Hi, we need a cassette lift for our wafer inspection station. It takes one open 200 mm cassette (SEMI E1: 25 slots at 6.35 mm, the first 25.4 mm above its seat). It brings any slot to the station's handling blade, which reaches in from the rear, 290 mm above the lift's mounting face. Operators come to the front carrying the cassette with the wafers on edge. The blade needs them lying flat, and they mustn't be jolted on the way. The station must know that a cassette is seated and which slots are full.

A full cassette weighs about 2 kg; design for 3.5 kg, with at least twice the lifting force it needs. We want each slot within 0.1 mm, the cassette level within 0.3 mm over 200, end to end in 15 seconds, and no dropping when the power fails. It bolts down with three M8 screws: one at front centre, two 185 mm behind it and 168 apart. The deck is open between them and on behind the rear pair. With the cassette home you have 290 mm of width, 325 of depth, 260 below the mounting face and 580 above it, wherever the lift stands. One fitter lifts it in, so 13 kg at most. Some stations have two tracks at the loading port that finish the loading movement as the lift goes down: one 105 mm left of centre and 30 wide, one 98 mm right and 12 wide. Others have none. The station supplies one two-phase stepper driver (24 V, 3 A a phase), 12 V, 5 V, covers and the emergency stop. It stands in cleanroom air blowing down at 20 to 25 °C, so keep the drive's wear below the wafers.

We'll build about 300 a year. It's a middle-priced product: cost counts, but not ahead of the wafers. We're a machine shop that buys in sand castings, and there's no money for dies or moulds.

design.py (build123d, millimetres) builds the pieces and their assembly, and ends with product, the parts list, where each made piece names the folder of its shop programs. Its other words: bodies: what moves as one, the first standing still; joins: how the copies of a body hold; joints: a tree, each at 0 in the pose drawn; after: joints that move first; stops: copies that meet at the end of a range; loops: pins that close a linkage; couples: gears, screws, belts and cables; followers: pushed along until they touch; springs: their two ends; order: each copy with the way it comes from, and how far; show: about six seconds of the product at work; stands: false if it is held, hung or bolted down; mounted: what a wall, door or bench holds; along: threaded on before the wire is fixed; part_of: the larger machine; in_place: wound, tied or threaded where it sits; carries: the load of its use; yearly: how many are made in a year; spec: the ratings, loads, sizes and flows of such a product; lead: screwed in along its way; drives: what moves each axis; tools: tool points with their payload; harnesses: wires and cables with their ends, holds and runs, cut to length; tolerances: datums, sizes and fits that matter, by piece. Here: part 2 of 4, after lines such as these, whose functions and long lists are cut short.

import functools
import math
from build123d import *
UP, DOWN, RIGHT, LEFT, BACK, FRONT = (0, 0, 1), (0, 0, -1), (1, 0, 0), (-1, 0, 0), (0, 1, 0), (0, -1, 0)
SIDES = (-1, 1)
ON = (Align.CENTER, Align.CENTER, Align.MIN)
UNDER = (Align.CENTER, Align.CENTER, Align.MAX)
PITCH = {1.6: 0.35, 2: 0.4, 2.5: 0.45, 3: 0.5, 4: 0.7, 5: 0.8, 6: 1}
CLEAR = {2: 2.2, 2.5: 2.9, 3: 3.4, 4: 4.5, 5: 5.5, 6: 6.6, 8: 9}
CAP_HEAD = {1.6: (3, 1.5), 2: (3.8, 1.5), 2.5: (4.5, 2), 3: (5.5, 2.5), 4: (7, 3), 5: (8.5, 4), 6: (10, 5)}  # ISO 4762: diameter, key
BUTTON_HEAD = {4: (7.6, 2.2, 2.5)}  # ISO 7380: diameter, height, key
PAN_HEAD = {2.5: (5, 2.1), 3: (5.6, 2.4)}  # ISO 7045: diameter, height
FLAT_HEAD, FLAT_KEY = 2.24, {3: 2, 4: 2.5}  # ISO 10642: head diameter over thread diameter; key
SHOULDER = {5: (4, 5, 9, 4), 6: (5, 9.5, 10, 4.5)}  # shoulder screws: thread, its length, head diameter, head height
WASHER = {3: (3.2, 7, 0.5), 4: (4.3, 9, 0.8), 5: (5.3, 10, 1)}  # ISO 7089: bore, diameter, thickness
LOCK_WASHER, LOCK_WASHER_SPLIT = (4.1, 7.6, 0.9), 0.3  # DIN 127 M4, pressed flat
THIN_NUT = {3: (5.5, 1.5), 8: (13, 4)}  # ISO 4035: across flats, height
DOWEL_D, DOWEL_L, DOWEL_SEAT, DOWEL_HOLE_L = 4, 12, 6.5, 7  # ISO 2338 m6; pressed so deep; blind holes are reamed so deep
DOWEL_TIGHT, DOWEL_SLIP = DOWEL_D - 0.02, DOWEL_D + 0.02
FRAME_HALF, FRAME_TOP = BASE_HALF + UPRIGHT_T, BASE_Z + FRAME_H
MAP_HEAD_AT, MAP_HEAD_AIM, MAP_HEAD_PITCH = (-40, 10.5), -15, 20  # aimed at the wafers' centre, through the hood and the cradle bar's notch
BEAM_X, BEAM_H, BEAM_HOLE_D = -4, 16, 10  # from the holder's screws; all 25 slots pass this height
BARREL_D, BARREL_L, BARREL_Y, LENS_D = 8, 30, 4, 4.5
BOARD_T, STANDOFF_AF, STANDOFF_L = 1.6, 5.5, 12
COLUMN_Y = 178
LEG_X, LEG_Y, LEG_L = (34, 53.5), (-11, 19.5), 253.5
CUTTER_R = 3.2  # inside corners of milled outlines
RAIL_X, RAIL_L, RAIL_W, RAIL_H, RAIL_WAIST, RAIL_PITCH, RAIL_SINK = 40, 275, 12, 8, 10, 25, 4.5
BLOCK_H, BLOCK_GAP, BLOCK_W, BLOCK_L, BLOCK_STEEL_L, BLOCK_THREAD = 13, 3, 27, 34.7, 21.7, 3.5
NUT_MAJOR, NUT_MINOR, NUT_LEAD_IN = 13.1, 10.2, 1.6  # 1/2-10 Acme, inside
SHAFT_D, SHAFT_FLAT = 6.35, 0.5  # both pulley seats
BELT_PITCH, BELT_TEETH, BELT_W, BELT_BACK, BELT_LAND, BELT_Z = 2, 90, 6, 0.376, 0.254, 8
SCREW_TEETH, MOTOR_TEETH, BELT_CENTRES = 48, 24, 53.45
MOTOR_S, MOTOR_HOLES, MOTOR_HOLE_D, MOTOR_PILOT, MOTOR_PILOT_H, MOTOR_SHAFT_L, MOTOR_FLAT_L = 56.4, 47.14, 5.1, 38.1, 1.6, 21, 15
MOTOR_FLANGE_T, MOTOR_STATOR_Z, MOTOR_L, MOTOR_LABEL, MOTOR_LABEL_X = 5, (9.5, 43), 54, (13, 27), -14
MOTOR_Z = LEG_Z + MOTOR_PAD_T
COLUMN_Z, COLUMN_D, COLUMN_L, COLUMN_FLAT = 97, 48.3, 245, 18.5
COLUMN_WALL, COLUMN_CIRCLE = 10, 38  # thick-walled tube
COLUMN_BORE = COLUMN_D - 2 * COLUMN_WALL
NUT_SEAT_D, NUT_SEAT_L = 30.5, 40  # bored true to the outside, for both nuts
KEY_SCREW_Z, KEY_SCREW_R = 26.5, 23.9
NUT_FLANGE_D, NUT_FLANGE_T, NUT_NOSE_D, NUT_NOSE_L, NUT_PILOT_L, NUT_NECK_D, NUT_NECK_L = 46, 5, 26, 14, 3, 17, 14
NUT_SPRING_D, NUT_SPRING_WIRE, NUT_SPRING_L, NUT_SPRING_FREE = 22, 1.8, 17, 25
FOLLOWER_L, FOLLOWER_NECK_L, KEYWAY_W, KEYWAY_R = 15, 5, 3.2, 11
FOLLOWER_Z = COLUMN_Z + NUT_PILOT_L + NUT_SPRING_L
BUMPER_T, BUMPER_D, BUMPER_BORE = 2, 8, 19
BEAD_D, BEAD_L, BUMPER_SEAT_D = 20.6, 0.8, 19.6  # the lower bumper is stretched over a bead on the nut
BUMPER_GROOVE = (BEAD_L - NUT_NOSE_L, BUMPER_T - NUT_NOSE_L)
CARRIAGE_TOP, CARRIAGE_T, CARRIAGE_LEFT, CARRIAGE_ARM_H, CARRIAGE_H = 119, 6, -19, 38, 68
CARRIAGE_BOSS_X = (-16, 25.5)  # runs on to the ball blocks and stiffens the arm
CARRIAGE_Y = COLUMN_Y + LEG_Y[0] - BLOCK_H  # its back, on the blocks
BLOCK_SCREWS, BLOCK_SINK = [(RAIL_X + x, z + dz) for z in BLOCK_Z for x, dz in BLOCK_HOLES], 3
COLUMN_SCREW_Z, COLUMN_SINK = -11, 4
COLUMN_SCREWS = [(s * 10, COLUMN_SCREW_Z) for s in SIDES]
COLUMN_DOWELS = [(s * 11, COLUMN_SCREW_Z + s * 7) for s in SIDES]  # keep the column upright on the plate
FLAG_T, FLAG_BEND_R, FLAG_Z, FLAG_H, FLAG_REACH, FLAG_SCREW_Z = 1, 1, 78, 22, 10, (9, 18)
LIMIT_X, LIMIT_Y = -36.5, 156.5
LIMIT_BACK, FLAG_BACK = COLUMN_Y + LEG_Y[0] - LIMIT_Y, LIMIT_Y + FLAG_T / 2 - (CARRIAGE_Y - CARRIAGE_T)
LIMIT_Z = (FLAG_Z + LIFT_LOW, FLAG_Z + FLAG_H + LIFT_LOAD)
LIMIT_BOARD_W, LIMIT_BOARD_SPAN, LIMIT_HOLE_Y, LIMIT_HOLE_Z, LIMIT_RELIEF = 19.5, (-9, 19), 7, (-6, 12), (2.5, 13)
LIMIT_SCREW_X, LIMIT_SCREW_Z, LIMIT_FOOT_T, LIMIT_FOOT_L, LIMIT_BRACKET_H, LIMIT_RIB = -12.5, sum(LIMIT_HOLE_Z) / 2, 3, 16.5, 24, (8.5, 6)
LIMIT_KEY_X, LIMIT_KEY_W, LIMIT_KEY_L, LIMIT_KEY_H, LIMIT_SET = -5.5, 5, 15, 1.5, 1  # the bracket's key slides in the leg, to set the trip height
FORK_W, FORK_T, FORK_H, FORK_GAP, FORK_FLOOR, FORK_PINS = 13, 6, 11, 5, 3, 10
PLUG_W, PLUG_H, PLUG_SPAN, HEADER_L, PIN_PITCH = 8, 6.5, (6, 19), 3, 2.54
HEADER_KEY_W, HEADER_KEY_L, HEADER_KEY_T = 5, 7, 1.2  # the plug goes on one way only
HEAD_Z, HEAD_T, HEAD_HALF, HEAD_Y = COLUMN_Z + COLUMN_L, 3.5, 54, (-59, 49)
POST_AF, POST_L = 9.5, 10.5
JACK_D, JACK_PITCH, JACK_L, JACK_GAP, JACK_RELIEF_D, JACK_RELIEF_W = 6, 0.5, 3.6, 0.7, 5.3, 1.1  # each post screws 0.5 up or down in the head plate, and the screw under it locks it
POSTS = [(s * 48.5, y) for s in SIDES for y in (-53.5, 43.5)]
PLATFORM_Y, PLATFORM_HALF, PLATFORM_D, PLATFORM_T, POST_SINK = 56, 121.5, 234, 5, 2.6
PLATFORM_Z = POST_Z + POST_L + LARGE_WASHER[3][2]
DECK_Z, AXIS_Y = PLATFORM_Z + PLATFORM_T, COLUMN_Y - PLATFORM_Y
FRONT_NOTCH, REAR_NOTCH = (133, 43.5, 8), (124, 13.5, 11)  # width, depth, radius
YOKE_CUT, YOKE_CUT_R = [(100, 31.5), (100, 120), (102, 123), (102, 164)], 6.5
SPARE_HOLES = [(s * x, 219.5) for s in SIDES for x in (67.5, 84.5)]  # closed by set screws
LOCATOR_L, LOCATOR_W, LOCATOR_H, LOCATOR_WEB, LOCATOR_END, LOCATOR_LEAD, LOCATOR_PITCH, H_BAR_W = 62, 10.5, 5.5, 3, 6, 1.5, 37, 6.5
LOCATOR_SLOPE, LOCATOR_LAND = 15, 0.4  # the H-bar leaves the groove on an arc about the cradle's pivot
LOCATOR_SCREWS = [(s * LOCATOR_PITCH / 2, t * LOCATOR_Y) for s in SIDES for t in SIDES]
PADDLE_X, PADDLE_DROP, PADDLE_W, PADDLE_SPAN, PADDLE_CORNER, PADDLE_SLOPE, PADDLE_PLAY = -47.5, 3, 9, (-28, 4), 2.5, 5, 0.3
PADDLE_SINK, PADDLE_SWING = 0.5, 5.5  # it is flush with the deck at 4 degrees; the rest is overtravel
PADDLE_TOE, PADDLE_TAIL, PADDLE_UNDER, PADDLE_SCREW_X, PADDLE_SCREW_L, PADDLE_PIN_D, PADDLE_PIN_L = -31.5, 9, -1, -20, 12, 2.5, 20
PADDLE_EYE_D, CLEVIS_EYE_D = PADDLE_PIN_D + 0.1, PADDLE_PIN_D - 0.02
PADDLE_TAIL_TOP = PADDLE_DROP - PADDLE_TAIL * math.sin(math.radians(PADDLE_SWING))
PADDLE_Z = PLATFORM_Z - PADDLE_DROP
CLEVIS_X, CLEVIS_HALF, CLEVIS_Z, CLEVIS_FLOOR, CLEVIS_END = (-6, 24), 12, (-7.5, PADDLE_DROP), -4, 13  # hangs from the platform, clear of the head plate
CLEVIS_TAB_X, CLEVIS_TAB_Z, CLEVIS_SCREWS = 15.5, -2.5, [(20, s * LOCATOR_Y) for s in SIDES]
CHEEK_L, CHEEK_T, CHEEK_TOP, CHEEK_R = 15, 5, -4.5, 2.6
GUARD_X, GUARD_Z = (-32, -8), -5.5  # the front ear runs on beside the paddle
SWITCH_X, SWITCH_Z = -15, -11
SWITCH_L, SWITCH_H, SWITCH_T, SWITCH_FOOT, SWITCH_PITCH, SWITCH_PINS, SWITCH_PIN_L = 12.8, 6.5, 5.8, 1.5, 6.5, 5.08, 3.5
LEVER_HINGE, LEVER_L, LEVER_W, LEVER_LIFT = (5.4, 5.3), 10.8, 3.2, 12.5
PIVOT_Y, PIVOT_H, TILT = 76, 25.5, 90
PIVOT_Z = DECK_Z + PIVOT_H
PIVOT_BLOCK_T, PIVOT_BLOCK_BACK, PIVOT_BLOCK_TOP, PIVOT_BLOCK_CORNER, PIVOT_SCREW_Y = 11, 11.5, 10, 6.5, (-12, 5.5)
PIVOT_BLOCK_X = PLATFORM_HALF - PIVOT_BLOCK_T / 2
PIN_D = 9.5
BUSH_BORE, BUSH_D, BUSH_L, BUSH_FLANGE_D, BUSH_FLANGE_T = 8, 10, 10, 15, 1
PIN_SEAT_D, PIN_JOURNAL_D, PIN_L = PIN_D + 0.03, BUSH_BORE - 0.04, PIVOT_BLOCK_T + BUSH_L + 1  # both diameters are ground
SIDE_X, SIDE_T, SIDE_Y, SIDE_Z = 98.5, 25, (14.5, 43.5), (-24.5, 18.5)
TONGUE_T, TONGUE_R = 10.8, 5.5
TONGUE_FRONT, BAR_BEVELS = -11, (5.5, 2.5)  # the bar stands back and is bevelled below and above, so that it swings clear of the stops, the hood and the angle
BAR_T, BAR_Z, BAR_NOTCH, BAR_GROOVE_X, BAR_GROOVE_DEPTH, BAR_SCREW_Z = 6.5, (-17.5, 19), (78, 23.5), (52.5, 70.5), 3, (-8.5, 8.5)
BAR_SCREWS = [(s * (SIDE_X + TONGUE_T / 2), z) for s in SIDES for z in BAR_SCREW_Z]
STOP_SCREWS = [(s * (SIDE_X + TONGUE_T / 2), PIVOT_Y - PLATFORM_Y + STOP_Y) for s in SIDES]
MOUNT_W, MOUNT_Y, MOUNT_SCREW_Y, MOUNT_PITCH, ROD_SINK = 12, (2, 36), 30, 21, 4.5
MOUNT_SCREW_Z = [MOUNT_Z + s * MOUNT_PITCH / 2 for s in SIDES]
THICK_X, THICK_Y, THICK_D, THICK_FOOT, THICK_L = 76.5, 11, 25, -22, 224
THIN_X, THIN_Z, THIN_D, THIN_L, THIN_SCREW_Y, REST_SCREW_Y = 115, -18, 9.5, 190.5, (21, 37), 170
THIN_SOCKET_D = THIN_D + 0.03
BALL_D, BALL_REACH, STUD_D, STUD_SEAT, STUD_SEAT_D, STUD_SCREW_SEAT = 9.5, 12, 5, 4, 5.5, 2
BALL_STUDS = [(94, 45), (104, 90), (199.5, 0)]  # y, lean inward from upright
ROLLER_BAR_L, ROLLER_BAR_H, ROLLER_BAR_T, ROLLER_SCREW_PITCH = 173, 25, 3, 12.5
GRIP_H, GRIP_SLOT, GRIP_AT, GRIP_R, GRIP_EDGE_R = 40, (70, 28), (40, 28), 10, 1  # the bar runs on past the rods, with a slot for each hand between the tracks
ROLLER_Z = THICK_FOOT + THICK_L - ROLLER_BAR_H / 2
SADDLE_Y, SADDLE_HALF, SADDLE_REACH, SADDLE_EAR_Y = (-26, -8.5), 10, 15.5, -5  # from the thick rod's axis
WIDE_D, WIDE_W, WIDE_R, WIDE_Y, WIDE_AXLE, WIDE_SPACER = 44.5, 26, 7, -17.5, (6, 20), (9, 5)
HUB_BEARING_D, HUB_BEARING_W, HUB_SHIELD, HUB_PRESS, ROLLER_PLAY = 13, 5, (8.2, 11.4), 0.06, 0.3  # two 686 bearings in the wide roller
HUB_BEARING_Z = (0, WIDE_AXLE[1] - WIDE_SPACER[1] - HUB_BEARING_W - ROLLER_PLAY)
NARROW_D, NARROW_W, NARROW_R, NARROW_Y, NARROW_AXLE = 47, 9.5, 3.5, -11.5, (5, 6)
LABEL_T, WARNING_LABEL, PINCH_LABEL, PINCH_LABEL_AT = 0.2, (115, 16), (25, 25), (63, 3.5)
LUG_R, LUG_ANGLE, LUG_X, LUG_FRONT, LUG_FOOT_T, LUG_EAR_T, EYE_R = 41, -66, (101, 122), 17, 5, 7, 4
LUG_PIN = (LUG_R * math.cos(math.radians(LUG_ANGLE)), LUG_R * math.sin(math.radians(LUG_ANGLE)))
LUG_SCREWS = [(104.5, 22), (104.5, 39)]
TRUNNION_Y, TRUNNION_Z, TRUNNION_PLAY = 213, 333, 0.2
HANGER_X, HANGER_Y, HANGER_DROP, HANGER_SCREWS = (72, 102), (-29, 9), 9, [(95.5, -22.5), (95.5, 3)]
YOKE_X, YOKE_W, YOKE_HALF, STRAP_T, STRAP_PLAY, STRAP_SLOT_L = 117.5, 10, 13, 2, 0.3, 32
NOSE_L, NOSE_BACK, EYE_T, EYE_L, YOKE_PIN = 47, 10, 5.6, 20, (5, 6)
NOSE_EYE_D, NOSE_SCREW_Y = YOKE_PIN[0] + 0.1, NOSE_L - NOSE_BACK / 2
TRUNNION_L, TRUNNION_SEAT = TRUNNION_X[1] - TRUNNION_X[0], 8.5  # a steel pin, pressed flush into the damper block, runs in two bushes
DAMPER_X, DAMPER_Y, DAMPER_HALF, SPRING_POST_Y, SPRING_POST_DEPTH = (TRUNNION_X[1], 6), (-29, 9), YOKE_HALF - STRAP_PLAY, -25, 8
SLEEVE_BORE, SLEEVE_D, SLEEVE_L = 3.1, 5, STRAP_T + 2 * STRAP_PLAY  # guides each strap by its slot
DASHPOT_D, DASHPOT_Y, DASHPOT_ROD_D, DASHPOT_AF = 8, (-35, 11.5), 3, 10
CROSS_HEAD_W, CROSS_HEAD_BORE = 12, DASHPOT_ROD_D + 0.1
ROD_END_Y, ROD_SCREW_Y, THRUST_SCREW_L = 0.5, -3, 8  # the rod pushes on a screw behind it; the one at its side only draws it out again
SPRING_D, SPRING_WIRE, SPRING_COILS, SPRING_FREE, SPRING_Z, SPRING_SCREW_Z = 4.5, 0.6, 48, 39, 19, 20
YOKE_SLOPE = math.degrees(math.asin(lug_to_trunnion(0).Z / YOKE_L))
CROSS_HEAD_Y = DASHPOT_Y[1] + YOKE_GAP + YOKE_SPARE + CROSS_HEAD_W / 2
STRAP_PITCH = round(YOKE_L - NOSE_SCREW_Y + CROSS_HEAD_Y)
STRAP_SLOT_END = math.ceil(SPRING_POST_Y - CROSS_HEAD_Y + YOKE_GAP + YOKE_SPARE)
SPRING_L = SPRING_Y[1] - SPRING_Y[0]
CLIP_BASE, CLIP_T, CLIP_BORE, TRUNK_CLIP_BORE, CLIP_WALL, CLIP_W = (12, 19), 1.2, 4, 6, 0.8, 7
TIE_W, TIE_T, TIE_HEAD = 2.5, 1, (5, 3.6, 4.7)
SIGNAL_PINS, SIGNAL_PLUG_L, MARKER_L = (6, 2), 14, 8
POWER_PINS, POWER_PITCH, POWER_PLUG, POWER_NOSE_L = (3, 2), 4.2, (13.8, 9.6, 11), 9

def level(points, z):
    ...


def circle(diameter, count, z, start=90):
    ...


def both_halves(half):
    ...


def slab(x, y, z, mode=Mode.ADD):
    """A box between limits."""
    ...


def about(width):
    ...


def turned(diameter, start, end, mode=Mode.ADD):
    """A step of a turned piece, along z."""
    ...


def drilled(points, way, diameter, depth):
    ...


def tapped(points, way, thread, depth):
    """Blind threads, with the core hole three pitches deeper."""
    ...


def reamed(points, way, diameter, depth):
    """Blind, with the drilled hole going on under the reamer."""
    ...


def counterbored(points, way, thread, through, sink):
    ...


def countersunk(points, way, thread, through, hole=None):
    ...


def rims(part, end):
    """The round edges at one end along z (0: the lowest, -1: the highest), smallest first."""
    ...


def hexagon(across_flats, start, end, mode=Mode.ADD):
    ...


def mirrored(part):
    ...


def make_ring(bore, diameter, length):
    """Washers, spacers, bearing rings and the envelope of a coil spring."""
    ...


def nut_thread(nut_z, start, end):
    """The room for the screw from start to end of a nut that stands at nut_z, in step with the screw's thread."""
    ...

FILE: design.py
def make_motor_cap():
    with BuildPart() as cap:
        turned(MOTOR_S, MOTOR_STATOR_Z[1], MOTOR_L)
        fillet(rims(cap, -1), 1)
        drilled([(0, 0, MOTOR_L)], UP, 10, 3)
        drilled(circle(48, 4, MOTOR_L, 45), UP, 2.5, 1.5)  # ends of the tie bolts
    return cap.part


def make_motor_shaft():
    with BuildPart() as shaft:
        turned(SHAFT_D, -MOTOR_SHAFT_L, MOTOR_STATOR_Z[0] - 0.5)
        chamfer(rims(shaft, 0), 0.4)
        slab(about(SHAFT_D), (-SHAFT_D, SHAFT_FLAT - SHAFT_D / 2), (-MOTOR_SHAFT_L, MOTOR_FLAT_L - MOTOR_SHAFT_L), Mode.SUBTRACT)
    return shaft.part


# ---- Limit sensors

def make_limit_bracket():
    heights = (LIMIT_SCREW_Z - LIMIT_BRACKET_H / 2, LIMIT_SCREW_Z + LIMIT_BRACKET_H / 2)
    with BuildPart() as bracket:
        slab((-LIMIT_FOOT_L, 0), (LIMIT_BACK - LIMIT_FOOT_T, LIMIT_BACK), heights)
        slab((-LIMIT_RIB[0], 0), (LIMIT_BACK - LIMIT_RIB[1], LIMIT_BACK), heights)
        with BuildSketch(Plane.XZ), Locations((CUTTER_R, LIMIT_SCREW_Z)):  # clears the sensor's solder pins
            RectangleRounded(2 * (LIMIT_RELIEF[0] + CUTTER_R), LIMIT_RELIEF[1], CUTTER_R)
        extrude(amount=-LIMIT_BACK, mode=Mode.SUBTRACT)
        with BuildSketch(Plane.XZ), Locations((LIMIT_SCREW_X, LIMIT_SCREW_Z)):
            SlotCenterToCenter(2 * LIMIT_SET, CLEAR[3], rotation=90)
        extrude(amount=-LIMIT_BACK, mode=Mode.SUBTRACT)
        with Locations((LIMIT_KEY_X, LIMIT_BACK, LIMIT_SCREW_Z)):
            slab(about(LIMIT_KEY_W - 0.05), (0, LIMIT_KEY_H), about(LIMIT_KEY_L))
        tapped([(0, LIMIT_HOLE_Y, z) for z in LIMIT_HOLE_Z], RIGHT, 2, 5.5)
    return bracket.part


def make_limit_board():
    with BuildPart() as board:
        with BuildSketch():
            with Locations((0, sum(LIMIT_BOARD_SPAN) / 2)):
                RectangleRounded(LIMIT_BOARD_W, LIMIT_BOARD_SPAN[1] - LIMIT_BOARD_SPAN[0], 1)
            with Locations(*[(s * LIMIT_HOLE_Y, z) for s in SIDES for z in LIMIT_HOLE_Z]):  # a pair for each way up
                Circle(CLEAR[2] / 2, mode=Mode.SUBTRACT)
        extrude(amount=BOARD_T)
    return board.part


def make_limit_sensor():
    with BuildPart() as fork:
        Box(FORK_W, FORK_T, FORK_H, align=ON)
        slab(about(FORK_GAP), about(FORK_T), (FORK_FLOOR, FORK_H), Mode.SUBTRACT)
    return fork.part


def make_limit_header():
    with BuildPart() as header:
        slab(about(PLUG_W), (-HEADER_L, 0), (-PLUG_H, 0))
        slab(about(HEADER_KEY_W), (0, HEADER_KEY_L), (-HEADER_KEY_T, 0))
        for k in (-1, 0, 1):
            with Locations((k * PIN_PITCH, 3, -PLUG_H / 2)):
                Box(0.64, 6, 0.64)
    return header.part


def make_limit_plug():
    with BuildPart() as plug:
        slab(about(PLUG_W), (0, PLUG_SPAN[1] - PLUG_SPAN[0]), (-PLUG_H, -0.2))
        chamfer(plug.edges().filter_by(Axis.X).group_by(Axis.Z)[0], 0.6)
        slab(about(HEADER_KEY_W + 0.2), (0, HEADER_KEY_L + 0.2), (-HEADER_KEY_T, 0), Mode.SUBTRACT)
        for k in (-1, 0, 1):
            with Locations((k * PIN_PITCH, 3.5, -PLUG_H / 2)):
                Box(0.64, 7, 0.64, mode=Mode.SUBTRACT)
    return plug.part


# ---- Column and carriage

def make_column():
    seat = CARRIAGE_TOP - COLUMN_Z
    with BuildPart() as column:
        turned(COLUMN_D, 0, COLUMN_L)
        turned(COLUMN_BORE, 0, COLUMN_L, Mode.SUBTRACT)
        turned(NUT_SEAT_D, 0, NUT_SEAT_L, Mode.SUBTRACT)
        chamfer(rims(column, 0) + rims(column, -1), 0.4)
        slab(about(COLUMN_D), (-COLUMN_D, -COLUMN_FLAT), (0, seat + 0.3), Mode.SUBTRACT)
        drilled([(x, -COLUMN_FLAT, seat + z) for x, z in COLUMN_SCREWS], FRONT, 4, COLUMN_FLAT)
        drilled([(x, -COLUMN_FLAT, seat + z) for x, z in COLUMN_DOWELS], FRONT, DOWEL_SLIP, COLUMN_FLAT)
        countersunk([(0, -KEY_SCREW_R, KEY_SCREW_Z)], FRONT, 3, KEY_SCREW_R, hole=3)
        tapped(circle(COLUMN_CIRCLE, 3, 0), DOWN, 3, 8)
        tapped(circle(COLUMN_CIRCLE, 6, COLUMN_L), UP, 3, 8)
    return column.part


def lift_nut_blank():
    with BuildPart() as blank:
        turned(BEAD_D, -NUT_NOSE_L, BUMPER_GROOVE[0])
        turned(BUMPER_SEAT_D, *BUMPER_GROOVE)
        turned(NUT_NOSE_D, BUMPER_GROOVE[1], -NUT_FLANGE_T)
        turned(NUT_FLANGE_D, -NUT_FLANGE_T, 0)
        turned(NUT_SEAT_D - 0.3, 0, NUT_PILOT_L)
        turned(NUT_NECK_D, NUT_PILOT_L, NUT_NECK_L)
        chamfer(rims(blank, -1), 0.5)
        Hole(NUT_MINOR / 2)
        chamfer([rims(blank, end)[0] for end in (0, -1)], NUT_LEAD_IN)
        drilled(circle(COLUMN_CIRCLE, 3, 0), UP, CLEAR[3], NUT_FLANGE_T)
    return blank.part


def make_lift_nut():
    blank, thread = lift_nut_blank(), nut_thread(COLUMN_Z, -NUT_NOSE_L, NUT_NECK_L)
    with BuildPart() as nut:
        add(blank)
        add(thread, mode=Mode.SUBTRACT)
    return nut.part


def follower_nut_blank():
    with BuildPart() as blank:
        turned(NUT_NECK_D, -FOLLOWER_NECK_L, 0)
        turned(NUT_SEAT_D - 0.6, 0, FOLLOWER_L)
        chamfer(rims(blank, 0) + rims(blank, -1), 0.5)
        Hole(NUT_MINOR / 2)
        chamfer([rims(blank, end)[0] for end in (0, -1)], NUT_LEAD_IN)
        slab(about(KEYWAY_W), (-NUT_SEAT_D, -KEYWAY_R), (0, FOLLOWER_L), Mode.SUBTRACT)
    return blank.part


def make_follower_nut():
    blank, thread = follower_nut_blank(), nut_thread(FOLLOWER_Z, -FOLLOWER_NECK_L, FOLLOWER_L)
    with BuildPart() as nut:
        add(blank)
        add(thread, mode=Mode.SUBTRACT)
    return nut.part


def make_nut_spring():
    return make_ring(NUT_SPRING_D - 2 * NUT_SPRING_WIRE, NUT_SPRING_D, NUT_SPRING_L)


def make_lower_bumper():
    return make_ring(BUMPER_BORE, NUT_NOSE_D, 2 * BUMPER_T)


def make_upper_bumper():
    with BuildPart() as bumper:
        Cone(BUMPER_D / 2 - 0.65, BUMPER_D / 2, BUMPER_T, align=UNDER)
    return bumper.part


def make_carriage_plate():
    left, right, boss = RAIL_X - BLOCK_W / 2 - 0.5, RAIL_X + BLOCK_W / 2 + 0.5, COLUMN_Y - COLUMN_FLAT - CARRIAGE_Y
    with BuildPart() as plate:
        with BuildSketch(Plane.XZ) as outline:
            Polygon((CARRIAGE_LEFT, 0), (CARRIAGE_LEFT, -CARRIAGE_ARM_H), (left, -CARRIAGE_ARM_H), (left, -CARRIAGE_H), (right, -CARRIAGE_H), (right, 0), align=None)
            fillet(outline.vertices().sort_by_distance((left, -CARRIAGE_ARM_H))[0], 1.6)
        extrude(amount=CARRIAGE_T)
        slab(CARRIAGE_BOSS_X, (0, boss), (COLUMN_Z - CARRIAGE_TOP, 0))
        counterbored([(x, -CARRIAGE_T, z) for x, z in BLOCK_SCREWS], FRONT, 3, CARRIAGE_T, BLOCK_SINK)
        counterbored([(x, -CARRIAGE_T, z) for x, z in COLUMN_SCREWS], FRONT, 4, CARRIAGE_T + boss, COLUMN_SINK)
        reamed([(x, boss, z) for x, z in COLUMN_DOWELS], BACK, DOWEL_TIGHT, DOWEL_HOLE_L)
        tapped([(CARRIAGE_LEFT, -CARRIAGE_T / 2, FLAG_Z + z - CARRIAGE_TOP) for z in FLAG_SCREW_Z], LEFT, 2.5, 5)
    return plate.part


def make_flag():
    inside = FLAG_BACK - FLAG_T
    with BuildPart() as flag:
        with BuildSketch() as section:
            Polygon((0, 0), (0, FLAG_BACK), (-FLAG_REACH, FLAG_BACK), (-FLAG_REACH, inside), (-FLAG_T, inside), (-FLAG_T, 0), align=None)
            fillet(section.vertices().sort_by_distance((-FLAG_T, inside))[0], FLAG_BEND_R)
            fillet(section.vertices().sort_by_distance((0, FLAG_BACK))[0], FLAG_BEND_R + FLAG_T)
        extrude(amount=FLAG_H)
        drilled([(0, CARRIAGE_T / 2, z) for z in FLAG_SCREW_Z], RIGHT, CLEAR[2.5], FLAG_T)
    return flag.part


# ---- Platform

def make_head_plate():
    with BuildPart() as plate:
        slab(about(2 * HEAD_HALF), HEAD_Y, (0, HEAD_T))
        fillet(plate.edges().filter_by(Axis.Z), 1)
        countersunk(circle(COLUMN_CIRCLE, 6, HEAD_T), UP, 3, HEAD_T)
        drilled(level(POSTS, HEAD_T), UP, JACK_D, HEAD_T)
    return plate.part


def make_levelling_post():
    with BuildPart() as post:
        hexagon(POST_AF, 0, POST_L)
        turned(JACK_RELIEF_D, -JACK_RELIEF_W, 0)
        turned(JACK_D, -JACK_L, -JACK_RELIEF_W)
        chamfer(rims(post, 0), 0.3)
        turned(3, -JACK_L, POST_L, Mode.SUBTRACT)
    return post.part


def make_platform():
    with BuildPart() as platform:
        with BuildSketch() as outline:
            Rectangle(2 * PLATFORM_HALF, PLATFORM_D, align=(Align.CENTER, Align.MIN))
            for y, (width, depth, radius) in ((0, FRONT_NOTCH), (PLATFORM_D, REAR_NOTCH)):
                with Locations((0, y)):
                    RectangleRounded(width, 2 * depth, radius, mode=Mode.SUBTRACT)
            fillet(outline.vertices().group_by(Axis.Y)[-1], 2.4)
            Polygon((PLATFORM_HALF, YOKE_CUT[0][1]), (PLATFORM_HALF, YOKE_CUT[-1][1]), *reversed(YOKE_CUT), align=None, mode=Mode.SUBTRACT)
            fillet([outline.vertices().sort_by_distance(corner)[0] for corner in YOKE_CUT[:-1]], CUTTER_R)
            fillet(outline.vertices().sort_by_distance(YOKE_CUT[-1])[0], YOKE_CUT_R)
            with Locations((PADDLE_X + sum(PADDLE_SPAN) / 2 - PADDLE_PLAY, AXIS_Y)):
                RectangleRounded(PADDLE_SPAN[1] - PADDLE_SPAN[0] + 5 * PADDLE_PLAY, PADDLE_W + 2 * PADDLE_PLAY, CUTTER_R, mode=Mode.SUBTRACT)
        extrude(amount=PLATFORM_T)
        counterbored([(x, AXIS_Y + y, PLATFORM_T) for x, y in POSTS], UP, 3, PLATFORM_T, POST_SINK)
        drilled(level(STOP_SCREWS + [(x, AXIS_Y + y) for x, y in LOCATOR_SCREWS], PLATFORM_T), UP, 3, PLATFORM_T)
        drilled([(PADDLE_X + x, AXIS_Y + y, PLATFORM_T) for x, y in CLEVIS_SCREWS], UP, 3, PLATFORM_T)  # under the locators
        drilled(level(SPARE_HOLES, PLATFORM_T), UP, 4, PLATFORM_T)
        drilled([(s * PIVOT_BLOCK_X, PIVOT_Y - PLATFORM_Y + y, PLATFORM_T) for s in SIDES for y in PIVOT_SCREW_Y], UP, CLEAR[4], PLATFORM_T)
        countersunk([(x, TRUNNION_Y - PLATFORM_Y + y, PLATFORM_T) for x, y in HANGER_SCREWS], UP, 4, PLATFORM_T)
    return platform.part


def make_locator():
    with BuildPart() as locator:
        Box(LOCATOR_L, LOCATOR_W, LOCATOR_H, align=ON)
        slab(about(LOCATOR_L - 2 * LOCATOR_END), about(LOCATOR_W), (LOCATOR_WEB, LOCATOR_H), Mode.SUBTRACT)
        chamfer(locator.edges().group_by(Axis.Z)[-1].filter_by(Axis.Y), LOCATOR_LEAD)
        split(bisect_by=Plane(Pos(0, -LOCATOR_W / 2, LOCATOR_LAND) * Rot(X=90 - LOCATOR_SLOPE)), keep=Keep.BOTTOM)  # leads the cassette's H-bar in and out
        drilled([(s * LOCATOR_PITCH / 2, 0, LOCATOR_WEB) for s in SIDES], UP, CLEAR[3], LOCATOR_WEB)
    return locator.part


def make_paddle():
    flush = PADDLE_DROP + PLATFORM_T
    with BuildPart() as paddle:
        with BuildSketch() as plan:
            with Locations((sum(PADDLE_SPAN) / 2, 0)):
                Rectangle(PADDLE_SPAN[1] - PADDLE_SPAN[0], PADDLE_W)
            chamfer(plan.vertices(), PADDLE_CORNER)
        extrude(amount=2 * flush)
        split(bisect_by=Plane(Rot(Y=PADDLE_SLOPE)).offset(flush - PADDLE_SINK), keep=Keep.BOTTOM)
        chamfer(paddle.faces().sort_by(Axis.Z)[-1].edges(), 0.4)
        slab((PADDLE_TOE, -PADDLE_DROP), about(PADDLE_W), (PADDLE_UNDER, PADDLE_DROP))  # the toe stops it under the platform
        slab((-PADDLE_DROP, PADDLE_TAIL), about(PADDLE_W), (-PADDLE_DROP, PADDLE_TAIL_TOP))  # the tail ends the stroke
        drilled([(0, PADDLE_W / 2, 0)], BACK, PADDLE_EYE_D, PADDLE_W)
        drilled([(PADDLE_SCREW_X, 0, PADDLE_UNDER)], DOWN, 3, 2 * flush)
    return paddle.part


def make_switch_bracket():
    cheek, guard = (SWITCH_T / 2, SWITCH_T / 2 + CHEEK_T), (-CLEVIS_HALF, -(PADDLE_W + PADDLE_PLAY) / 2)
    with BuildPart() as bracket:
        slab(CLEVIS_X, about(2 * CLEVIS_HALF), CLEVIS_Z)
        with BuildSketch(Plane.XY.offset(CLEVIS_FLOOR)):
            RectangleRounded(2 * CLEVIS_END, PADDLE_W + PADDLE_PLAY, CUTTER_R)
        extrude(amount=CLEVIS_Z[1] - CLEVIS_FLOOR, mode=Mode.SUBTRACT)
        slab((CLEVIS_TAB_X, CLEVIS_X[1]), about(2 * CLEVIS_HALF), (CLEVIS_Z[0], CLEVIS_TAB_Z), Mode.SUBTRACT)
        slab((SWITCH_X - CHEEK_L / 2, CLEVIS_X[0]), cheek, (CLEVIS_Z[0], CHEEK_TOP))
        slab((GUARD_X[0], CLEVIS_X[0]), guard, CLEVIS_Z)
        fillet([bracket.edges().filter_by(Axis.Z).sort_by_distance((CLEVIS_X[0], y, CLEVIS_Z[0]))[0] for y in (*cheek, guard[1])], CHEEK_R)
        slab(GUARD_X, (guard[0], 0), (CLEVIS_Z[0], GUARD_Z), Mode.SUBTRACT)
        slab((SWITCH_X - CHEEK_L / 2, CLEVIS_X[0] - CHEEK_R), cheek, (SWITCH_Z - 2.5, CLEVIS_Z[0]))
        drilled([(0, CLEVIS_HALF, 0)], BACK, CLEVIS_EYE_D, 2 * CLEVIS_HALF)
        drilled([(SWITCH_X + s * SWITCH_PITCH / 2, cheek[0], SWITCH_Z) for s in SIDES], FRONT, 1.6, cheek[1] - cheek[0])
        drilled(level(CLEVIS_SCREWS, CLEVIS_Z[1]), UP, CLEAR[3], CLEVIS_Z[1] - CLEVIS_TAB_Z)
    return bracket.part


def make_switch_case():
    with BuildPart() as case:
        slab(about(SWITCH_L), about(SWITCH_T), (-SWITCH_FOOT, SWITCH_H - SWITCH_FOOT))
        chamfer(case.edges().filter_by(Axis.Y), 0.3)
        drilled([(s * SWITCH_PITCH / 2, SWITCH_T / 2, 0) for s in SIDES], BACK, 2, SWITCH_T)
        drilled([(LEVER_HINGE[0], LEVER_W / 2 + 0.1, LEVER_HINGE[1])], BACK, 1.3, LEVER_W + 0.2)
        with Locations(*[(k * SWITCH_PINS, 0, -SWITCH_FOOT) for k in (-1, 0, 1)]):
            Box(0.5, 1.2, SWITCH_PIN_L, align=UNDER)
    return case.part


def make_switch_lever():
    with BuildPart() as lever:
        Cylinder(0.6, LEVER_W, rotation=(90, 0, 0))
        with Locations(Rot(Y=LEVER_LIFT)):
            slab((-LEVER_L, 0), about(LEVER_W), about(0.3))
    return lever.part


def make_pivot_block():
    with BuildPart() as block:
        slab(about(PIVOT_BLOCK_T), (PLATFORM_Y - PIVOT_Y, PIVOT_BLOCK_BACK), (-PIVOT_H, PIVOT_BLOCK_TOP))
        chamfer(block.edges().filter_by(Axis.X).group_by(Axis.Z)[-1].sort_by(Axis.Y)[-1], PIVOT_BLOCK_CORNER)
        drilled([(PIVOT_BLOCK_T / 2, 0, 0)], RIGHT, PIN_D, PIVOT_BLOCK_T)
        tapped([(0, y, -PIVOT_H) for y in PIVOT_SCREW_Y], DOWN, 4, 12)
    return block.part


def make_pivot_pin(stock=0):
    with BuildPart() as pin:
        turned(PIN_SEAT_D + stock, -PIVOT_BLOCK_T, 0)
        chamfer(pin.edges().filter_by(GeomType.CIRCLE), 0.3 + stock / 2)
        turned(PIN_JOURNAL_D + stock, -PIN_L, -PIVOT_BLOCK_T)
        chamfer(rims(pin, 0), 0.5 + stock / 2)
    return pin.part


# ---- Cradle

def make_pivot_bush():
    with BuildPart() as bush:
        turned(BUSH_FLANGE_D, 0, BUSH_FLANGE_T)
        turned(BUSH_D, BUSH_FLANGE_T - BUSH_L, 0)
        Hole(BUSH_BORE / 2)
    return bush.part


@functools.cache
def side_block():
    """From the pivot axis on the block's inner face."""
    with BuildPart() as block:
        slab((0, SIDE_T), SIDE_Y, SIDE_Z)
        chamfer(block.edges().filter_by(Axis.Z).group_by(Axis.Y)[-1], 1)
        slab((0, TONGUE_T), (TONGUE_FRONT, SIDE_Y[0]), (BAR_Z[0], SIDE_Z[1]))
        fillet(block.edges().filter_by(Axis.X).sort_by_distance((TONGUE_T / 2, SIDE_Y[0], BAR_Z[0]))[0], TONGUE_R)
        drilled([(0, 0, 0)], LEFT, BUSH_D, TONGUE_T)
        drilled([(THIN_X - SIDE_X, SIDE_Y[1], THIN_Z)], BACK, THIN_SOCKET_D, SIDE_Y[1] - SIDE_Y[0])
        countersunk([(SIDE_T, y, THIN_Z) for y in THIN_SCREW_Y], RIGHT, 4, SIDE_X + SIDE_T - THIN_X)
        tapped([(0, MOUNT_SCREW_Y, z) for z in MOUNT_SCREW_Z], LEFT, 4, 8.5)
        tapped([(TONGUE_T / 2, TONGUE_FRONT, z) for z in BAR_SCREW_Z], FRONT, 3, 7)
    return block.part


def make_left_side_block():
    return mirrored(side_block())


def make_right_side_block():
    plain = side_block()
    with BuildPart() as block:
        add(plain)
        tapped([(x - SIDE_X, y, SIDE_Z[0]) for x, y in LUG_SCREWS], DOWN, 3, 8)
    return block.part


def cradle_bar_blank():
    with BuildPart() as blank:
        slab(about(2 * (SIDE_X + TONGUE_T)), (-BAR_T, 0), BAR_Z)
        slab(about(BAR_NOTCH[0]), (-BAR_T, 0), (BAR_Z[1] - BAR_NOTCH[1], BAR_Z[1]), Mode.SUBTRACT)
        fillet(blank.edges().filter_by(Axis.Y).filter_by_position(Axis.X, *about(BAR_NOTCH[0] + 1)), CUTTER_R)
    return blank.part


def make_cradle_bar():
    blank = cradle_bar_blank()
    with BuildPart() as bar:
        add(blank)
        with BuildSketch(Plane.YZ):
            for z, bevel, s in zip(BAR_Z, BAR_BEVELS, SIDES):
                Polygon(*[(-BAR_T, z), (-BAR_T, z - s * bevel), (bevel - BAR_T, z)][::s], align=None)
        extrude(amount=SIDE_X + TONGUE_T, both=True, mode=Mode.SUBTRACT)
        for s in SIDES:  # grooves for the cassette's feet
            slab([s * x for x in BAR_GROOVE_X], (-BAR_GROOVE_DEPTH, 0), BAR_Z, Mode.SUBTRACT)
        countersunk([(x, -BAR_T, z) for x, z in BAR_SCREWS], FRONT, 3, BAR_T)
    return bar.part


def make_rod_mount():
    with BuildPart() as mount:
        slab((-MOUNT_W, 0), MOUNT_Y, about(SIDE_Z[1] - SIDE_Z[0]))
        drilled([(0, MOUNT_SCREW_Y, s * MOUNT_PITCH / 2) for s in SIDES], RIGHT, CLEAR[4], MOUNT_W)
        counterbored([(0, THICK_Y, s * MOUNT_PITCH / 2) for s in SIDES], RIGHT, 4, MOUNT_W, ROD_SINK)
    return mount.part


def make_thick_rod():
    flat = SIDE_X - MOUNT_W - THICK_X
    with BuildPart() as rod:
        turned(THICK_D, 0, THICK_L)
        chamfer(rod.edges().filter_by(GeomType.CIRCLE), 1)
        slab((flat, THICK_D), about(THICK_D), (0, SIDE_Z[1] - THICK_FOOT + 0.3), Mode.SUBTRACT)
        tapped([(flat, 0, z - THICK_FOOT) for z in MOUNT_SCREW_Z], RIGHT, 4, 10)
        for side in SIDES:  # tapped from both sides, so that the rod fits left and right
            tapped([(0, side * THICK_D / 2, ROLLER_Z - THICK_FOOT + s * ROLLER_SCREW_PITCH / 2) for s in SIDES], (0, side, 0), 4, 10.5)
    return rod.part


def stud_way(side, lean):
    return Vector(UP).rotate(Axis.Y, -side * lean)


@functools.cache
def make_right_thin_rod():
    with BuildPart() as rod:
        Cylinder(THIN_D / 2, THIN_L, rotation=(-90, 0, 25), align=ON)
        chamfer(rod.edges().filter_by(GeomType.CIRCLE), 0.6)
        drilled([(THIN_D / 2, y - SIDE_Y[0], 0) for y in THIN_SCREW_Y], RIGHT, 4, THIN_D)
        drilled([(0, REST_SCREW_Y - SIDE_Y[0], THIN_D / 2)], UP, 4, THIN_D)
        for y, lean in BALL_STUDS:
            way, centre = stud_way(1, lean), Vector(0, y - SIDE_Y[0], 0)
            drilled([centre + way * THIN_D], way, STUD_SEAT_D, THIN_D - STUD_SEAT)
            counterbored([centre - way * THIN_D], -way, 2.5, 2 * THIN_D, THIN_D - STUD_SCREW_SEAT)
    return rod.part


def make_left_thin_rod():
    return mirrored(make_right_thin_rod())


def make_ball_stud():
    with BuildPart() as stud:
        turned(STUD_D, 0, BALL_REACH - STUD_SEAT)
        with Locations((0, 0, BALL_REACH - STUD_SEAT)):
            Sphere(BALL_D / 2)
        tapped([(0, 0, 0)], DOWN, 2.5, 5)
    return stud.part


def roller_block(side, reach, ear_y, axle_y, axle_d):
    """A saddle on a thick rod, from the rod's axis, with the thread for a roller's axle in its outer face."""
    thread, length = SHOULDER[axle_d][:2]
    with BuildPart() as block:
        slab(about(2 * SADDLE_HALF), SADDLE_Y, about(ROLLER_BAR_H))
        slab((0, side * reach), (SADDLE_Y[0], ear_y), about(ROLLER_BAR_H))
        Cylinder(THICK_D / 2, ROLLER_BAR_H, mode=Mode.SUBTRACT)
        drilled([(0, SADDLE_Y[0], s * ROLLER_SCREW_PITCH / 2) for s in SIDES], FRONT, CLEAR[4], -SADDLE_Y[0])
        tapped([(side * reach, axle_y, 0)], (side, 0, 0), thread, length + 1.5)
    return block.part


def make_left_roller_block():
    return roller_block(-1, SADDLE_HALF, SADDLE_Y[1], WIDE_Y, WIDE_AXLE[0])


def make_right_roller_block():
    return roller_block(1, SADDLE_REACH, SADDLE_EAR_Y, NARROW_Y, NARROW_AXLE[0])


def make_roller_bar():
    with BuildPart() as bar:
        with BuildSketch() as outline:
            with Locations((0, GRIP_H / 2)):
                Rectangle(ROLLER_BAR_L, ROLLER_BAR_H + GRIP_H)
            fillet(outline.vertices().group_by(Axis.Y)[0], 2)
            fillet(outline.vertices().group_by(Axis.Y)[-1], GRIP_R)
            with Locations(*[(s * GRIP_AT[0], GRIP_AT[1]) for s in SIDES]):
                RectangleRounded(*GRIP_SLOT, GRIP_R, mode=Mode.SUBTRACT)
        extrude(amount=ROLLER_BAR_T)
        fillet(bar.edges().group_by(Axis.Z)[0] + bar.edges().group_by(Axis.Z)[-1], GRIP_EDGE_R)
        drilled([(s * THICK_X, t * ROLLER_SCREW_PITCH / 2, ROLLER_BAR_T) for s in SIDES for t in SIDES], UP, CLEAR[4], ROLLER_BAR_T)
    return bar.part


def make_wide_roller():
    with BuildPart() as wheel:
        turned(WIDE_D, 0, WIDE_W)
        fillet(wheel.edges().filter_by(GeomType.CIRCLE), WIDE_R)
        Hole(HUB_SHIELD[1] / 2)
        turned(HUB_BEARING_D - HUB_PRESS, 0, HUB_BEARING_W, Mode.SUBTRACT)
        turned(HUB_BEARING_D - HUB_PRESS, HUB_BEARING_Z[1], WIDE_W, Mode.SUBTRACT)
        chamfer([rims(wheel, end)[0] for end in (0, -1)], 0.4)
    return wheel.part

def make_narrow_roller():
    axle, length = NARROW_AXLE
    with BuildPart() as wheel:
        turned(NARROW_D, 0, NARROW_W)
        fillet(wheel.edges().filter_by(GeomType.CIRCLE), NARROW_R)
        Hole(axle / 2 + 0.05)
        turned(SHOULDER[axle][2] + 2.5, length - WASHER[axle][2] - ROLLER_PLAY, NARROW_W, Mode.SUBTRACT)
    return wheel.part


def make_roller_spacer():
    return make_ring(WIDE_AXLE[0] + 0.1, *WIDE_SPACER)


def label(size):
    with BuildPart() as film:
        with BuildSketch():
            RectangleRounded(*size, 1.5)
        extrude(amount=LABEL_T)
    return film.part


def make_warning_label():
    return label(WARNING_LABEL)


def make_pinch_label():
    return label(PINCH_LABEL)


# ---- Spring yoke and dashpot

def make_cradle_lug():
    """From the pin's axis on the ear's outer face."""
    face = YOKE_X - YOKE_PIN[1] / 2
    top, front, back = SIDE_Z[0] - LUG_PIN[1], LUG_FRONT - LUG_PIN[0], SIDE_Y[1] - LUG_PIN[0]
    foot = top - LUG_FOOT_T
    with BuildPart() as lug:
        with BuildSketch(Plane.YZ.offset(LUG_X[0] - face)) as outline:
            Polygon((-EYE_R, -EYE_R), (EYE_R, -EYE_R), (back / 2, foot), (back, foot), (back, top), (front, top), (-EYE_R, 2), align=None)
            fillet(outline.vertices().group_by(Axis.Y)[0], EYE_R)
            fillet(outline.vertices().sort_by_distance((back / 2, foot))[0], CUTTER_R)
        extrude(amount=LUG_X[1] - LUG_X[0])
        for cheek in ((LUG_X[0] - face, -LUG_EAR_T), (0, LUG_X[1] - face)):
            slab(cheek, (-EYE_R, back), (-EYE_R, foot), Mode.SUBTRACT)
        drilled([(0, 0, 0)], RIGHT, SHOULDER[YOKE_PIN[0]][0], LUG_EAR_T)
        drilled([(x - face, y - LUG_PIN[0], top) for x, y in LUG_SCREWS], UP, CLEAR[3], LUG_FOOT_T)
    return lug.part


def make_damper_hanger():
    width, top = HANGER_X[1] - HANGER_X[0], PLATFORM_Z - TRUNNION_Z
    with BuildPart() as hanger:
        slab((0, width), HANGER_Y, (-HANGER_DROP, top))
        drilled([(0, 0, 0)], LEFT, BUSH_D, width)
        tapped([(x - HANGER_X[0], y, top) for x, y in HANGER_SCREWS], UP, 4, 12.5)
    return hanger.part


def make_trunnion_pin(stock=0):
    """From the damper block's inner face."""
    with BuildPart() as pin:
        turned(PIN_SEAT_D + stock, 0, TRUNNION_SEAT)
        chamfer(pin.edges().filter_by(GeomType.CIRCLE), 0.3 + stock / 2)
        turned(PIN_JOURNAL_D + stock, -TRUNNION_L, 0)
        chamfer(rims(pin, 0), 0.3 + stock / 2)
        tapped([(0, 0, -TRUNNION_L)], DOWN, 4, 11)
    return pin.part


def make_damper_block():
    with BuildPart() as block:
        slab(DAMPER_X, DAMPER_Y, about(2 * DAMPER_HALF))
        drilled([(DAMPER_X[0], 0, 0)], LEFT, PIN_D, TRUNNION_SEAT + 0.5)
        drilled([(0, DAMPER_Y[1], 0)], BACK, DASHPOT_D, DAMPER_Y[1] - DAMPER_Y[0])
        for s in SIDES:
            tapped([(0, SPRING_POST_Y, s * DAMPER_HALF)], (0, 0, s), 3, SPRING_POST_DEPTH)
    return block.part


def make_yoke_nose():
    half = [(0, -EYE_R), (NOSE_L - NOSE_BACK, -YOKE_HALF), (NOSE_L, -YOKE_HALF)]
    with BuildPart() as nose:
        with BuildSketch(Plane.YZ):
            Polygon(*half, *[(y, -z) for y, z in reversed(half)], align=None)
            Circle(EYE_R)
            Circle(NOSE_EYE_D / 2, mode=Mode.SUBTRACT)
        extrude(amount=YOKE_W / 2, both=True)
        for s in SIDES:
            slab((s * EYE_T / 2, s * YOKE_W), (-2 * EYE_R, EYE_L), about(2 * YOKE_HALF), Mode.SUBTRACT)
            tapped([(0, NOSE_SCREW_Y, s * YOKE_HALF)], (0, 0, s), 3, 7)
    return nose.part


def make_yoke_strap():
    """From the cross head's screw."""
    with BuildPart() as strap:
        with BuildSketch():
            with Locations((0, CROSS_HEAD_W / 2)):
                RectangleRounded(YOKE_W, STRAP_PITCH + (CROSS_HEAD_W + NOSE_BACK) / 2, 0.5, align=(Align.CENTER, Align.MAX))
            with Locations((0, 0), (0, -STRAP_PITCH)):
                Circle(CLEAR[3] / 2, mode=Mode.SUBTRACT)
            with Locations((0, STRAP_SLOT_END - STRAP_SLOT_L / 2)):
                SlotCenterToCenter(STRAP_SLOT_L, SLEEVE_D + STRAP_PLAY, rotation=90, mode=Mode.SUBTRACT)
        extrude(amount=STRAP_T)
    return strap.part


def make_guide_sleeve():
    return make_ring(SLEEVE_BORE, SLEEVE_D, SLEEVE_L)


def make_cross_head():
    with BuildPart() as head:
        Box(YOKE_W, CROSS_HEAD_W, 2 * YOKE_HALF)
        drilled([(0, CROSS_HEAD_W / 2, 0)], BACK, CROSS_HEAD_BORE, CROSS_HEAD_W)
        tapped([(0, CROSS_HEAD_W / 2, 0)], BACK, 4, CROSS_HEAD_W / 2 - ROD_END_Y + 1.5 * PITCH[4])
        tapped([(YOKE_W / 2, ROD_SCREW_Y, 0)], RIGHT, 3, 5.5)
        for s in SIDES:
            tapped([(0, 0, s * YOKE_HALF)], (0, 0, s), 3, 7)
    return head.part


def make_dashpot_body():
    with BuildPart() as body:
        turned(DASHPOT_D, *DASHPOT_Y)
        chamfer(rims(body, 0), 0.5)
        hexagon(DASHPOT_AF, DAMPER_Y[1], DASHPOT_Y[1])
        turned(DASHPOT_ROD_D + 0.06, DASHPOT_Y[0] + 3, DASHPOT_Y[1], Mode.SUBTRACT)
    return body.part


def make_dashpot_rod():
    with BuildPart() as rod:
        turned(DASHPOT_ROD_D, DASHPOT_Y[0] + 10, CROSS_HEAD_Y + ROD_END_Y)
    return rod.part


def make_yoke_spring():
    return make_ring(SPRING_D - 2 * SPRING_WIRE, SPRING_D, SPRING_L)


# ---- Standard parts

def shank(thread, length):
    turned(thread, 0.12 * thread - length, 0)
    with Locations((0, 0, -length)):
        Cone(0.38 * thread, thread / 2, 0.12 * thread, align=ON)


@functools.cache
def make_cap_screw(thread, length):
    diameter, key = CAP_HEAD[thread]
    with BuildPart() as screw:
        turned(diameter, 0, thread)
        chamfer(rims(screw, -1), thread / 12)
        shank(thread, length)
        hexagon(key, 0.45 * thread, thread, Mode.SUBTRACT)
    return screw.part


def domed_head(diameter, height, rim, crown):
    with BuildSketch(Plane.XZ, mode=Mode.PRIVATE) as section:
        with BuildLine():
            Polyline((crown / 2, height), (0, height), (0, 0), (diameter / 2, 0), (diameter / 2, rim))
            RadiusArc((crown / 2, height), (diameter / 2, rim), 0.6 * diameter)
        make_face()
    revolve(section.sketch, Axis.Z)


@functools.cache
def make_button_screw(thread, length):
    diameter, height, key = BUTTON_HEAD[thread]
    with BuildPart() as screw:
        domed_head(diameter, height, 0.15 * height, 0.42 * diameter)
        shank(thread, length)
        hexagon(key, 0.4 * height, height, Mode.SUBTRACT)
    return screw.part


@functools.cache
def make_pan_screw(thread, length):
    diameter, height = PAN_HEAD[thread]
    with BuildPart() as screw:
        domed_head(diameter, height, 0.45 * height, 0.57 * diameter)
        shank(thread, length)
        with Locations(Pos(Z=height), Pos(Z=height) * Rot(Z=90)):
            Box(thread, thread / 4, 0.6 * height, align=UNDER, mode=Mode.SUBTRACT)
    return screw.part


@functools.cache
def make_flat_screw(thread, length):
    radius = FLAT_HEAD * thread / 2
    with BuildPart() as screw:
        shank(thread, length)
        Cone(thread / 2, radius, radius - thread / 2, align=UNDER)
        hexagon(FLAT_KEY[thread], -0.44 * thread, 0, Mode.SUBTRACT)
    return screw.part


@functools.cache
def make_set_screw(thread, length):
    with BuildPart() as screw:
        shank(thread, length)
        hexagon(thread / 2, -thread / 2, 0, Mode.SUBTRACT)
    return screw.part


def make_paddle_screw():
    """Sets the point at which the switch trips."""
    with BuildPart() as screw:
        shank(3, PADDLE_SCREW_L)
        with Locations(Rot(), Rot(Z=90)):
            Box(2.4, 0.5, 1.2, align=UNDER, mode=Mode.SUBTRACT)
    return screw.part


def make_shoulder_screw(diameter, length):
    thread, thread_length, head, height = SHOULDER[diameter]
    with BuildPart() as screw:
        turned(diameter, 0, length)
        turned(head, length, length + height)
        chamfer(rims(screw, -1), 0.4)
        shank(thread, thread_length)
        hexagon(diameter / 2, length + height / 2, length + height, Mode.SUBTRACT)
    return screw.part


def make_thin_nut(thread):
    across_flats, height = THIN_NUT[thread]
    with BuildPart() as nut:
        hexagon(across_flats, 0, height)
        Hole(thread / 2)
    return nut.part


def make_lock_washer():
    bore, diameter, thickness = LOCK_WASHER
    with BuildPart() as washer:
        turned(diameter, 0, thickness)
        Hole(bore / 2)
        with Locations(Pos(diameter / 2, 0, thickness / 2) * Rot(X=30)):
            Box(diameter / 2, LOCK_WASHER_SPLIT, 4 * thickness, mode=Mode.SUBTRACT)
    return washer.part


def make_dowel(diameter, length):
    with BuildPart() as pin:
        turned(diameter, 0, length)
        chamfer(pin.edges().filter_by(GeomType.CIRCLE), diameter / 10)
    return pin.part


def make_signal_plug():
    """2.54 mm two-row SL crimp housing, with its latch between two polarising ribs; the wires leave it upward."""
    length, width = (pins * PIN_PITCH + 0.4 for pins in SIGNAL_PINS)
    with BuildPart() as plug:
        Box(length, width, SIGNAL_PLUG_L, align=UNDER)
        with Locations((0, 0, -SIGNAL_PLUG_L)), GridLocations(PIN_PITCH, PIN_PITCH, *SIGNAL_PINS):
            Box(1, 1, 6, align=ON, mode=Mode.SUBTRACT)
        with Locations((0, -width / 2, 0)):
            slab(about(4), (-1.2, 0), (-12, -10))
            slab(about(4), (-2.1, -1.2), (-12, -1))
            with GridLocations(length - 1, 0, 2, 1):
                slab(about(1), (-1, 0), (-SIGNAL_PLUG_L, -SIGNAL_PLUG_L / 2))
    return plug.part


def make_motor_plug():
    """4.2 mm two-row power housing with its latch; the wires leave it upward."""
    side = POWER_PLUG[1] / 2
    with BuildPart() as plug:
        Box(*POWER_PLUG, align=UNDER)
        with Locations((0, 0, -POWER_PLUG[2])), GridLocations(POWER_PITCH, POWER_PITCH, *POWER_PINS):
            Box(3.6, 3.6, POWER_NOSE_L, align=UNDER)
            Box(2.4, 2.4, POWER_NOSE_L, align=UNDER, mode=Mode.SUBTRACT)
        slab(about(4), (side, side + 1.6), (-8, -6))
        slab(about(4), (side + 1.6, side + 2.8), (-15, -1))
    return plug.part


def make_cable_clip(bore):
    with BuildPart() as clip:
        with BuildSketch():
            RectangleRounded(*CLIP_BASE, 1)
        extrude(amount=CLIP_T)
        with BuildSketch(Plane.XZ):
            with Locations((0, CLIP_T + bore / 2)):
                RectangleRounded(bore + 2 * CLIP_WALL, bore + 2 * CLIP_WALL, 1.5)
                Circle(bore / 2 - 0.05, mode=Mode.SUBTRACT)
        extrude(amount=CLIP_W / 2, both=True)
    return clip.part


def make_cable_tie(diameter, bundle, head_turn):
    """Drawn tight round a cylinder and a bundle of wires that lies against it at -y."""
    def loop(grow, mode):
        large, small, apart = diameter / 2 + grow, bundle / 2 + grow, (diameter + bundle) / 2
        sine = (large - small) / apart
        cosine = math.sqrt(1 - sine ** 2)
        Circle(large, mode=mode)
        Polygon(*both_halves([(small * cosine, -apart - small * sine), (large * cosine, -large * sine)]), align=None, mode=mode)
        with Locations((0, -apart)):
            Circle(small, mode=mode)

    with BuildPart() as tie:
        with BuildSketch():
            loop(TIE_T, Mode.ADD)
            loop(0, Mode.SUBTRACT)
        extrude(amount=TIE_W / 2, both=True)
        with Locations(Rot(Z=head_turn) * Pos(Y=-diameter / 2 - 0.1)):
            Box(*TIE_HEAD, align=(Align.CENTER, Align.MAX, Align.CENTER))
    return tie.part


# ---- Where the modules stand

AXIS = Pos(Y=COLUMN_Y)
MOTOR = AXIS * Pos(0, BELT_CENTRES, MOTOR_Z)
PULLEYS = [AXIS * Pos(0, y, BELT_Z) for y in (0, BELT_CENTRES)]
RAIL = AXIS * Pos(RAIL_X, LEG_Y[0])
CARRIAGE = Pos(0, CARRIAGE_Y, CARRIAGE_TOP)
FLAG = Pos(CARRIAGE_LEFT, CARRIAGE_Y - CARRIAGE_T, FLAG_Z)
LIMIT_BRACKETS = [Pos(LIMIT_X, LIMIT_Y, z) for z in (LIMIT_Z[0], LIMIT_Z[1] - 2 * LIMIT_SCREW_Z)]
LIMIT_BOARDS = [Plane((LIMIT_X, LIMIT_Y, z), x_dir=way, z_dir=RIGHT).location for z, way in zip(LIMIT_Z, (BACK, FRONT))]
MAP_HEAD = Pos(*MAP_HEAD_AT, FRAME_TOP) * Rot(Z=MAP_HEAD_AIM)
BARREL = MAP_HEAD * Pos(BEAM_X, BARREL_Y, BEAM_H) * Rot(X=-90)
PADDLE = AXIS * Pos(PADDLE_X, 0, PADDLE_Z)
SWITCH = PADDLE * Pos(SWITCH_X, 0, SWITCH_Z)
LEVER = SWITCH * Pos(LEVER_HINGE[0], 0, LEVER_HINGE[1])
CRADLE = Pos(0, PIVOT_Y, PIVOT_Z)
STUDS = [CRADLE * Pos(s * THIN_X, y, THIN_Z) * Rot(Y=-s * lean) for s in SIDES for y, lean in BALL_STUDS]
SADDLES = [CRADLE * Pos(s * THICK_X, THICK_Y, ROLLER_Z) for s in SIDES]
ROLLER_BAR = CRADLE * Pos(0, THICK_Y + SADDLE_Y[0], ROLLER_Z) * Rot(X=90)
WIDE = SADDLES[0] * Pos(-SADDLE_HALF, WIDE_Y) * Rot(Y=-90)
NARROW = SADDLES[1] * Pos(SADDLE_REACH, NARROW_Y) * Rot(Y=90)
LUG = CRADLE * Pos(YOKE_X - YOKE_PIN[1] / 2, *LUG_PIN)
YOKE = Pos(YOKE_X, TRUNNION_Y, TRUNNION_Z) * Rot(X=YOKE_SLOPE)
YOKE_SIDES = [YOKE * Rot(Y=turn) for turn in (180, 0)]
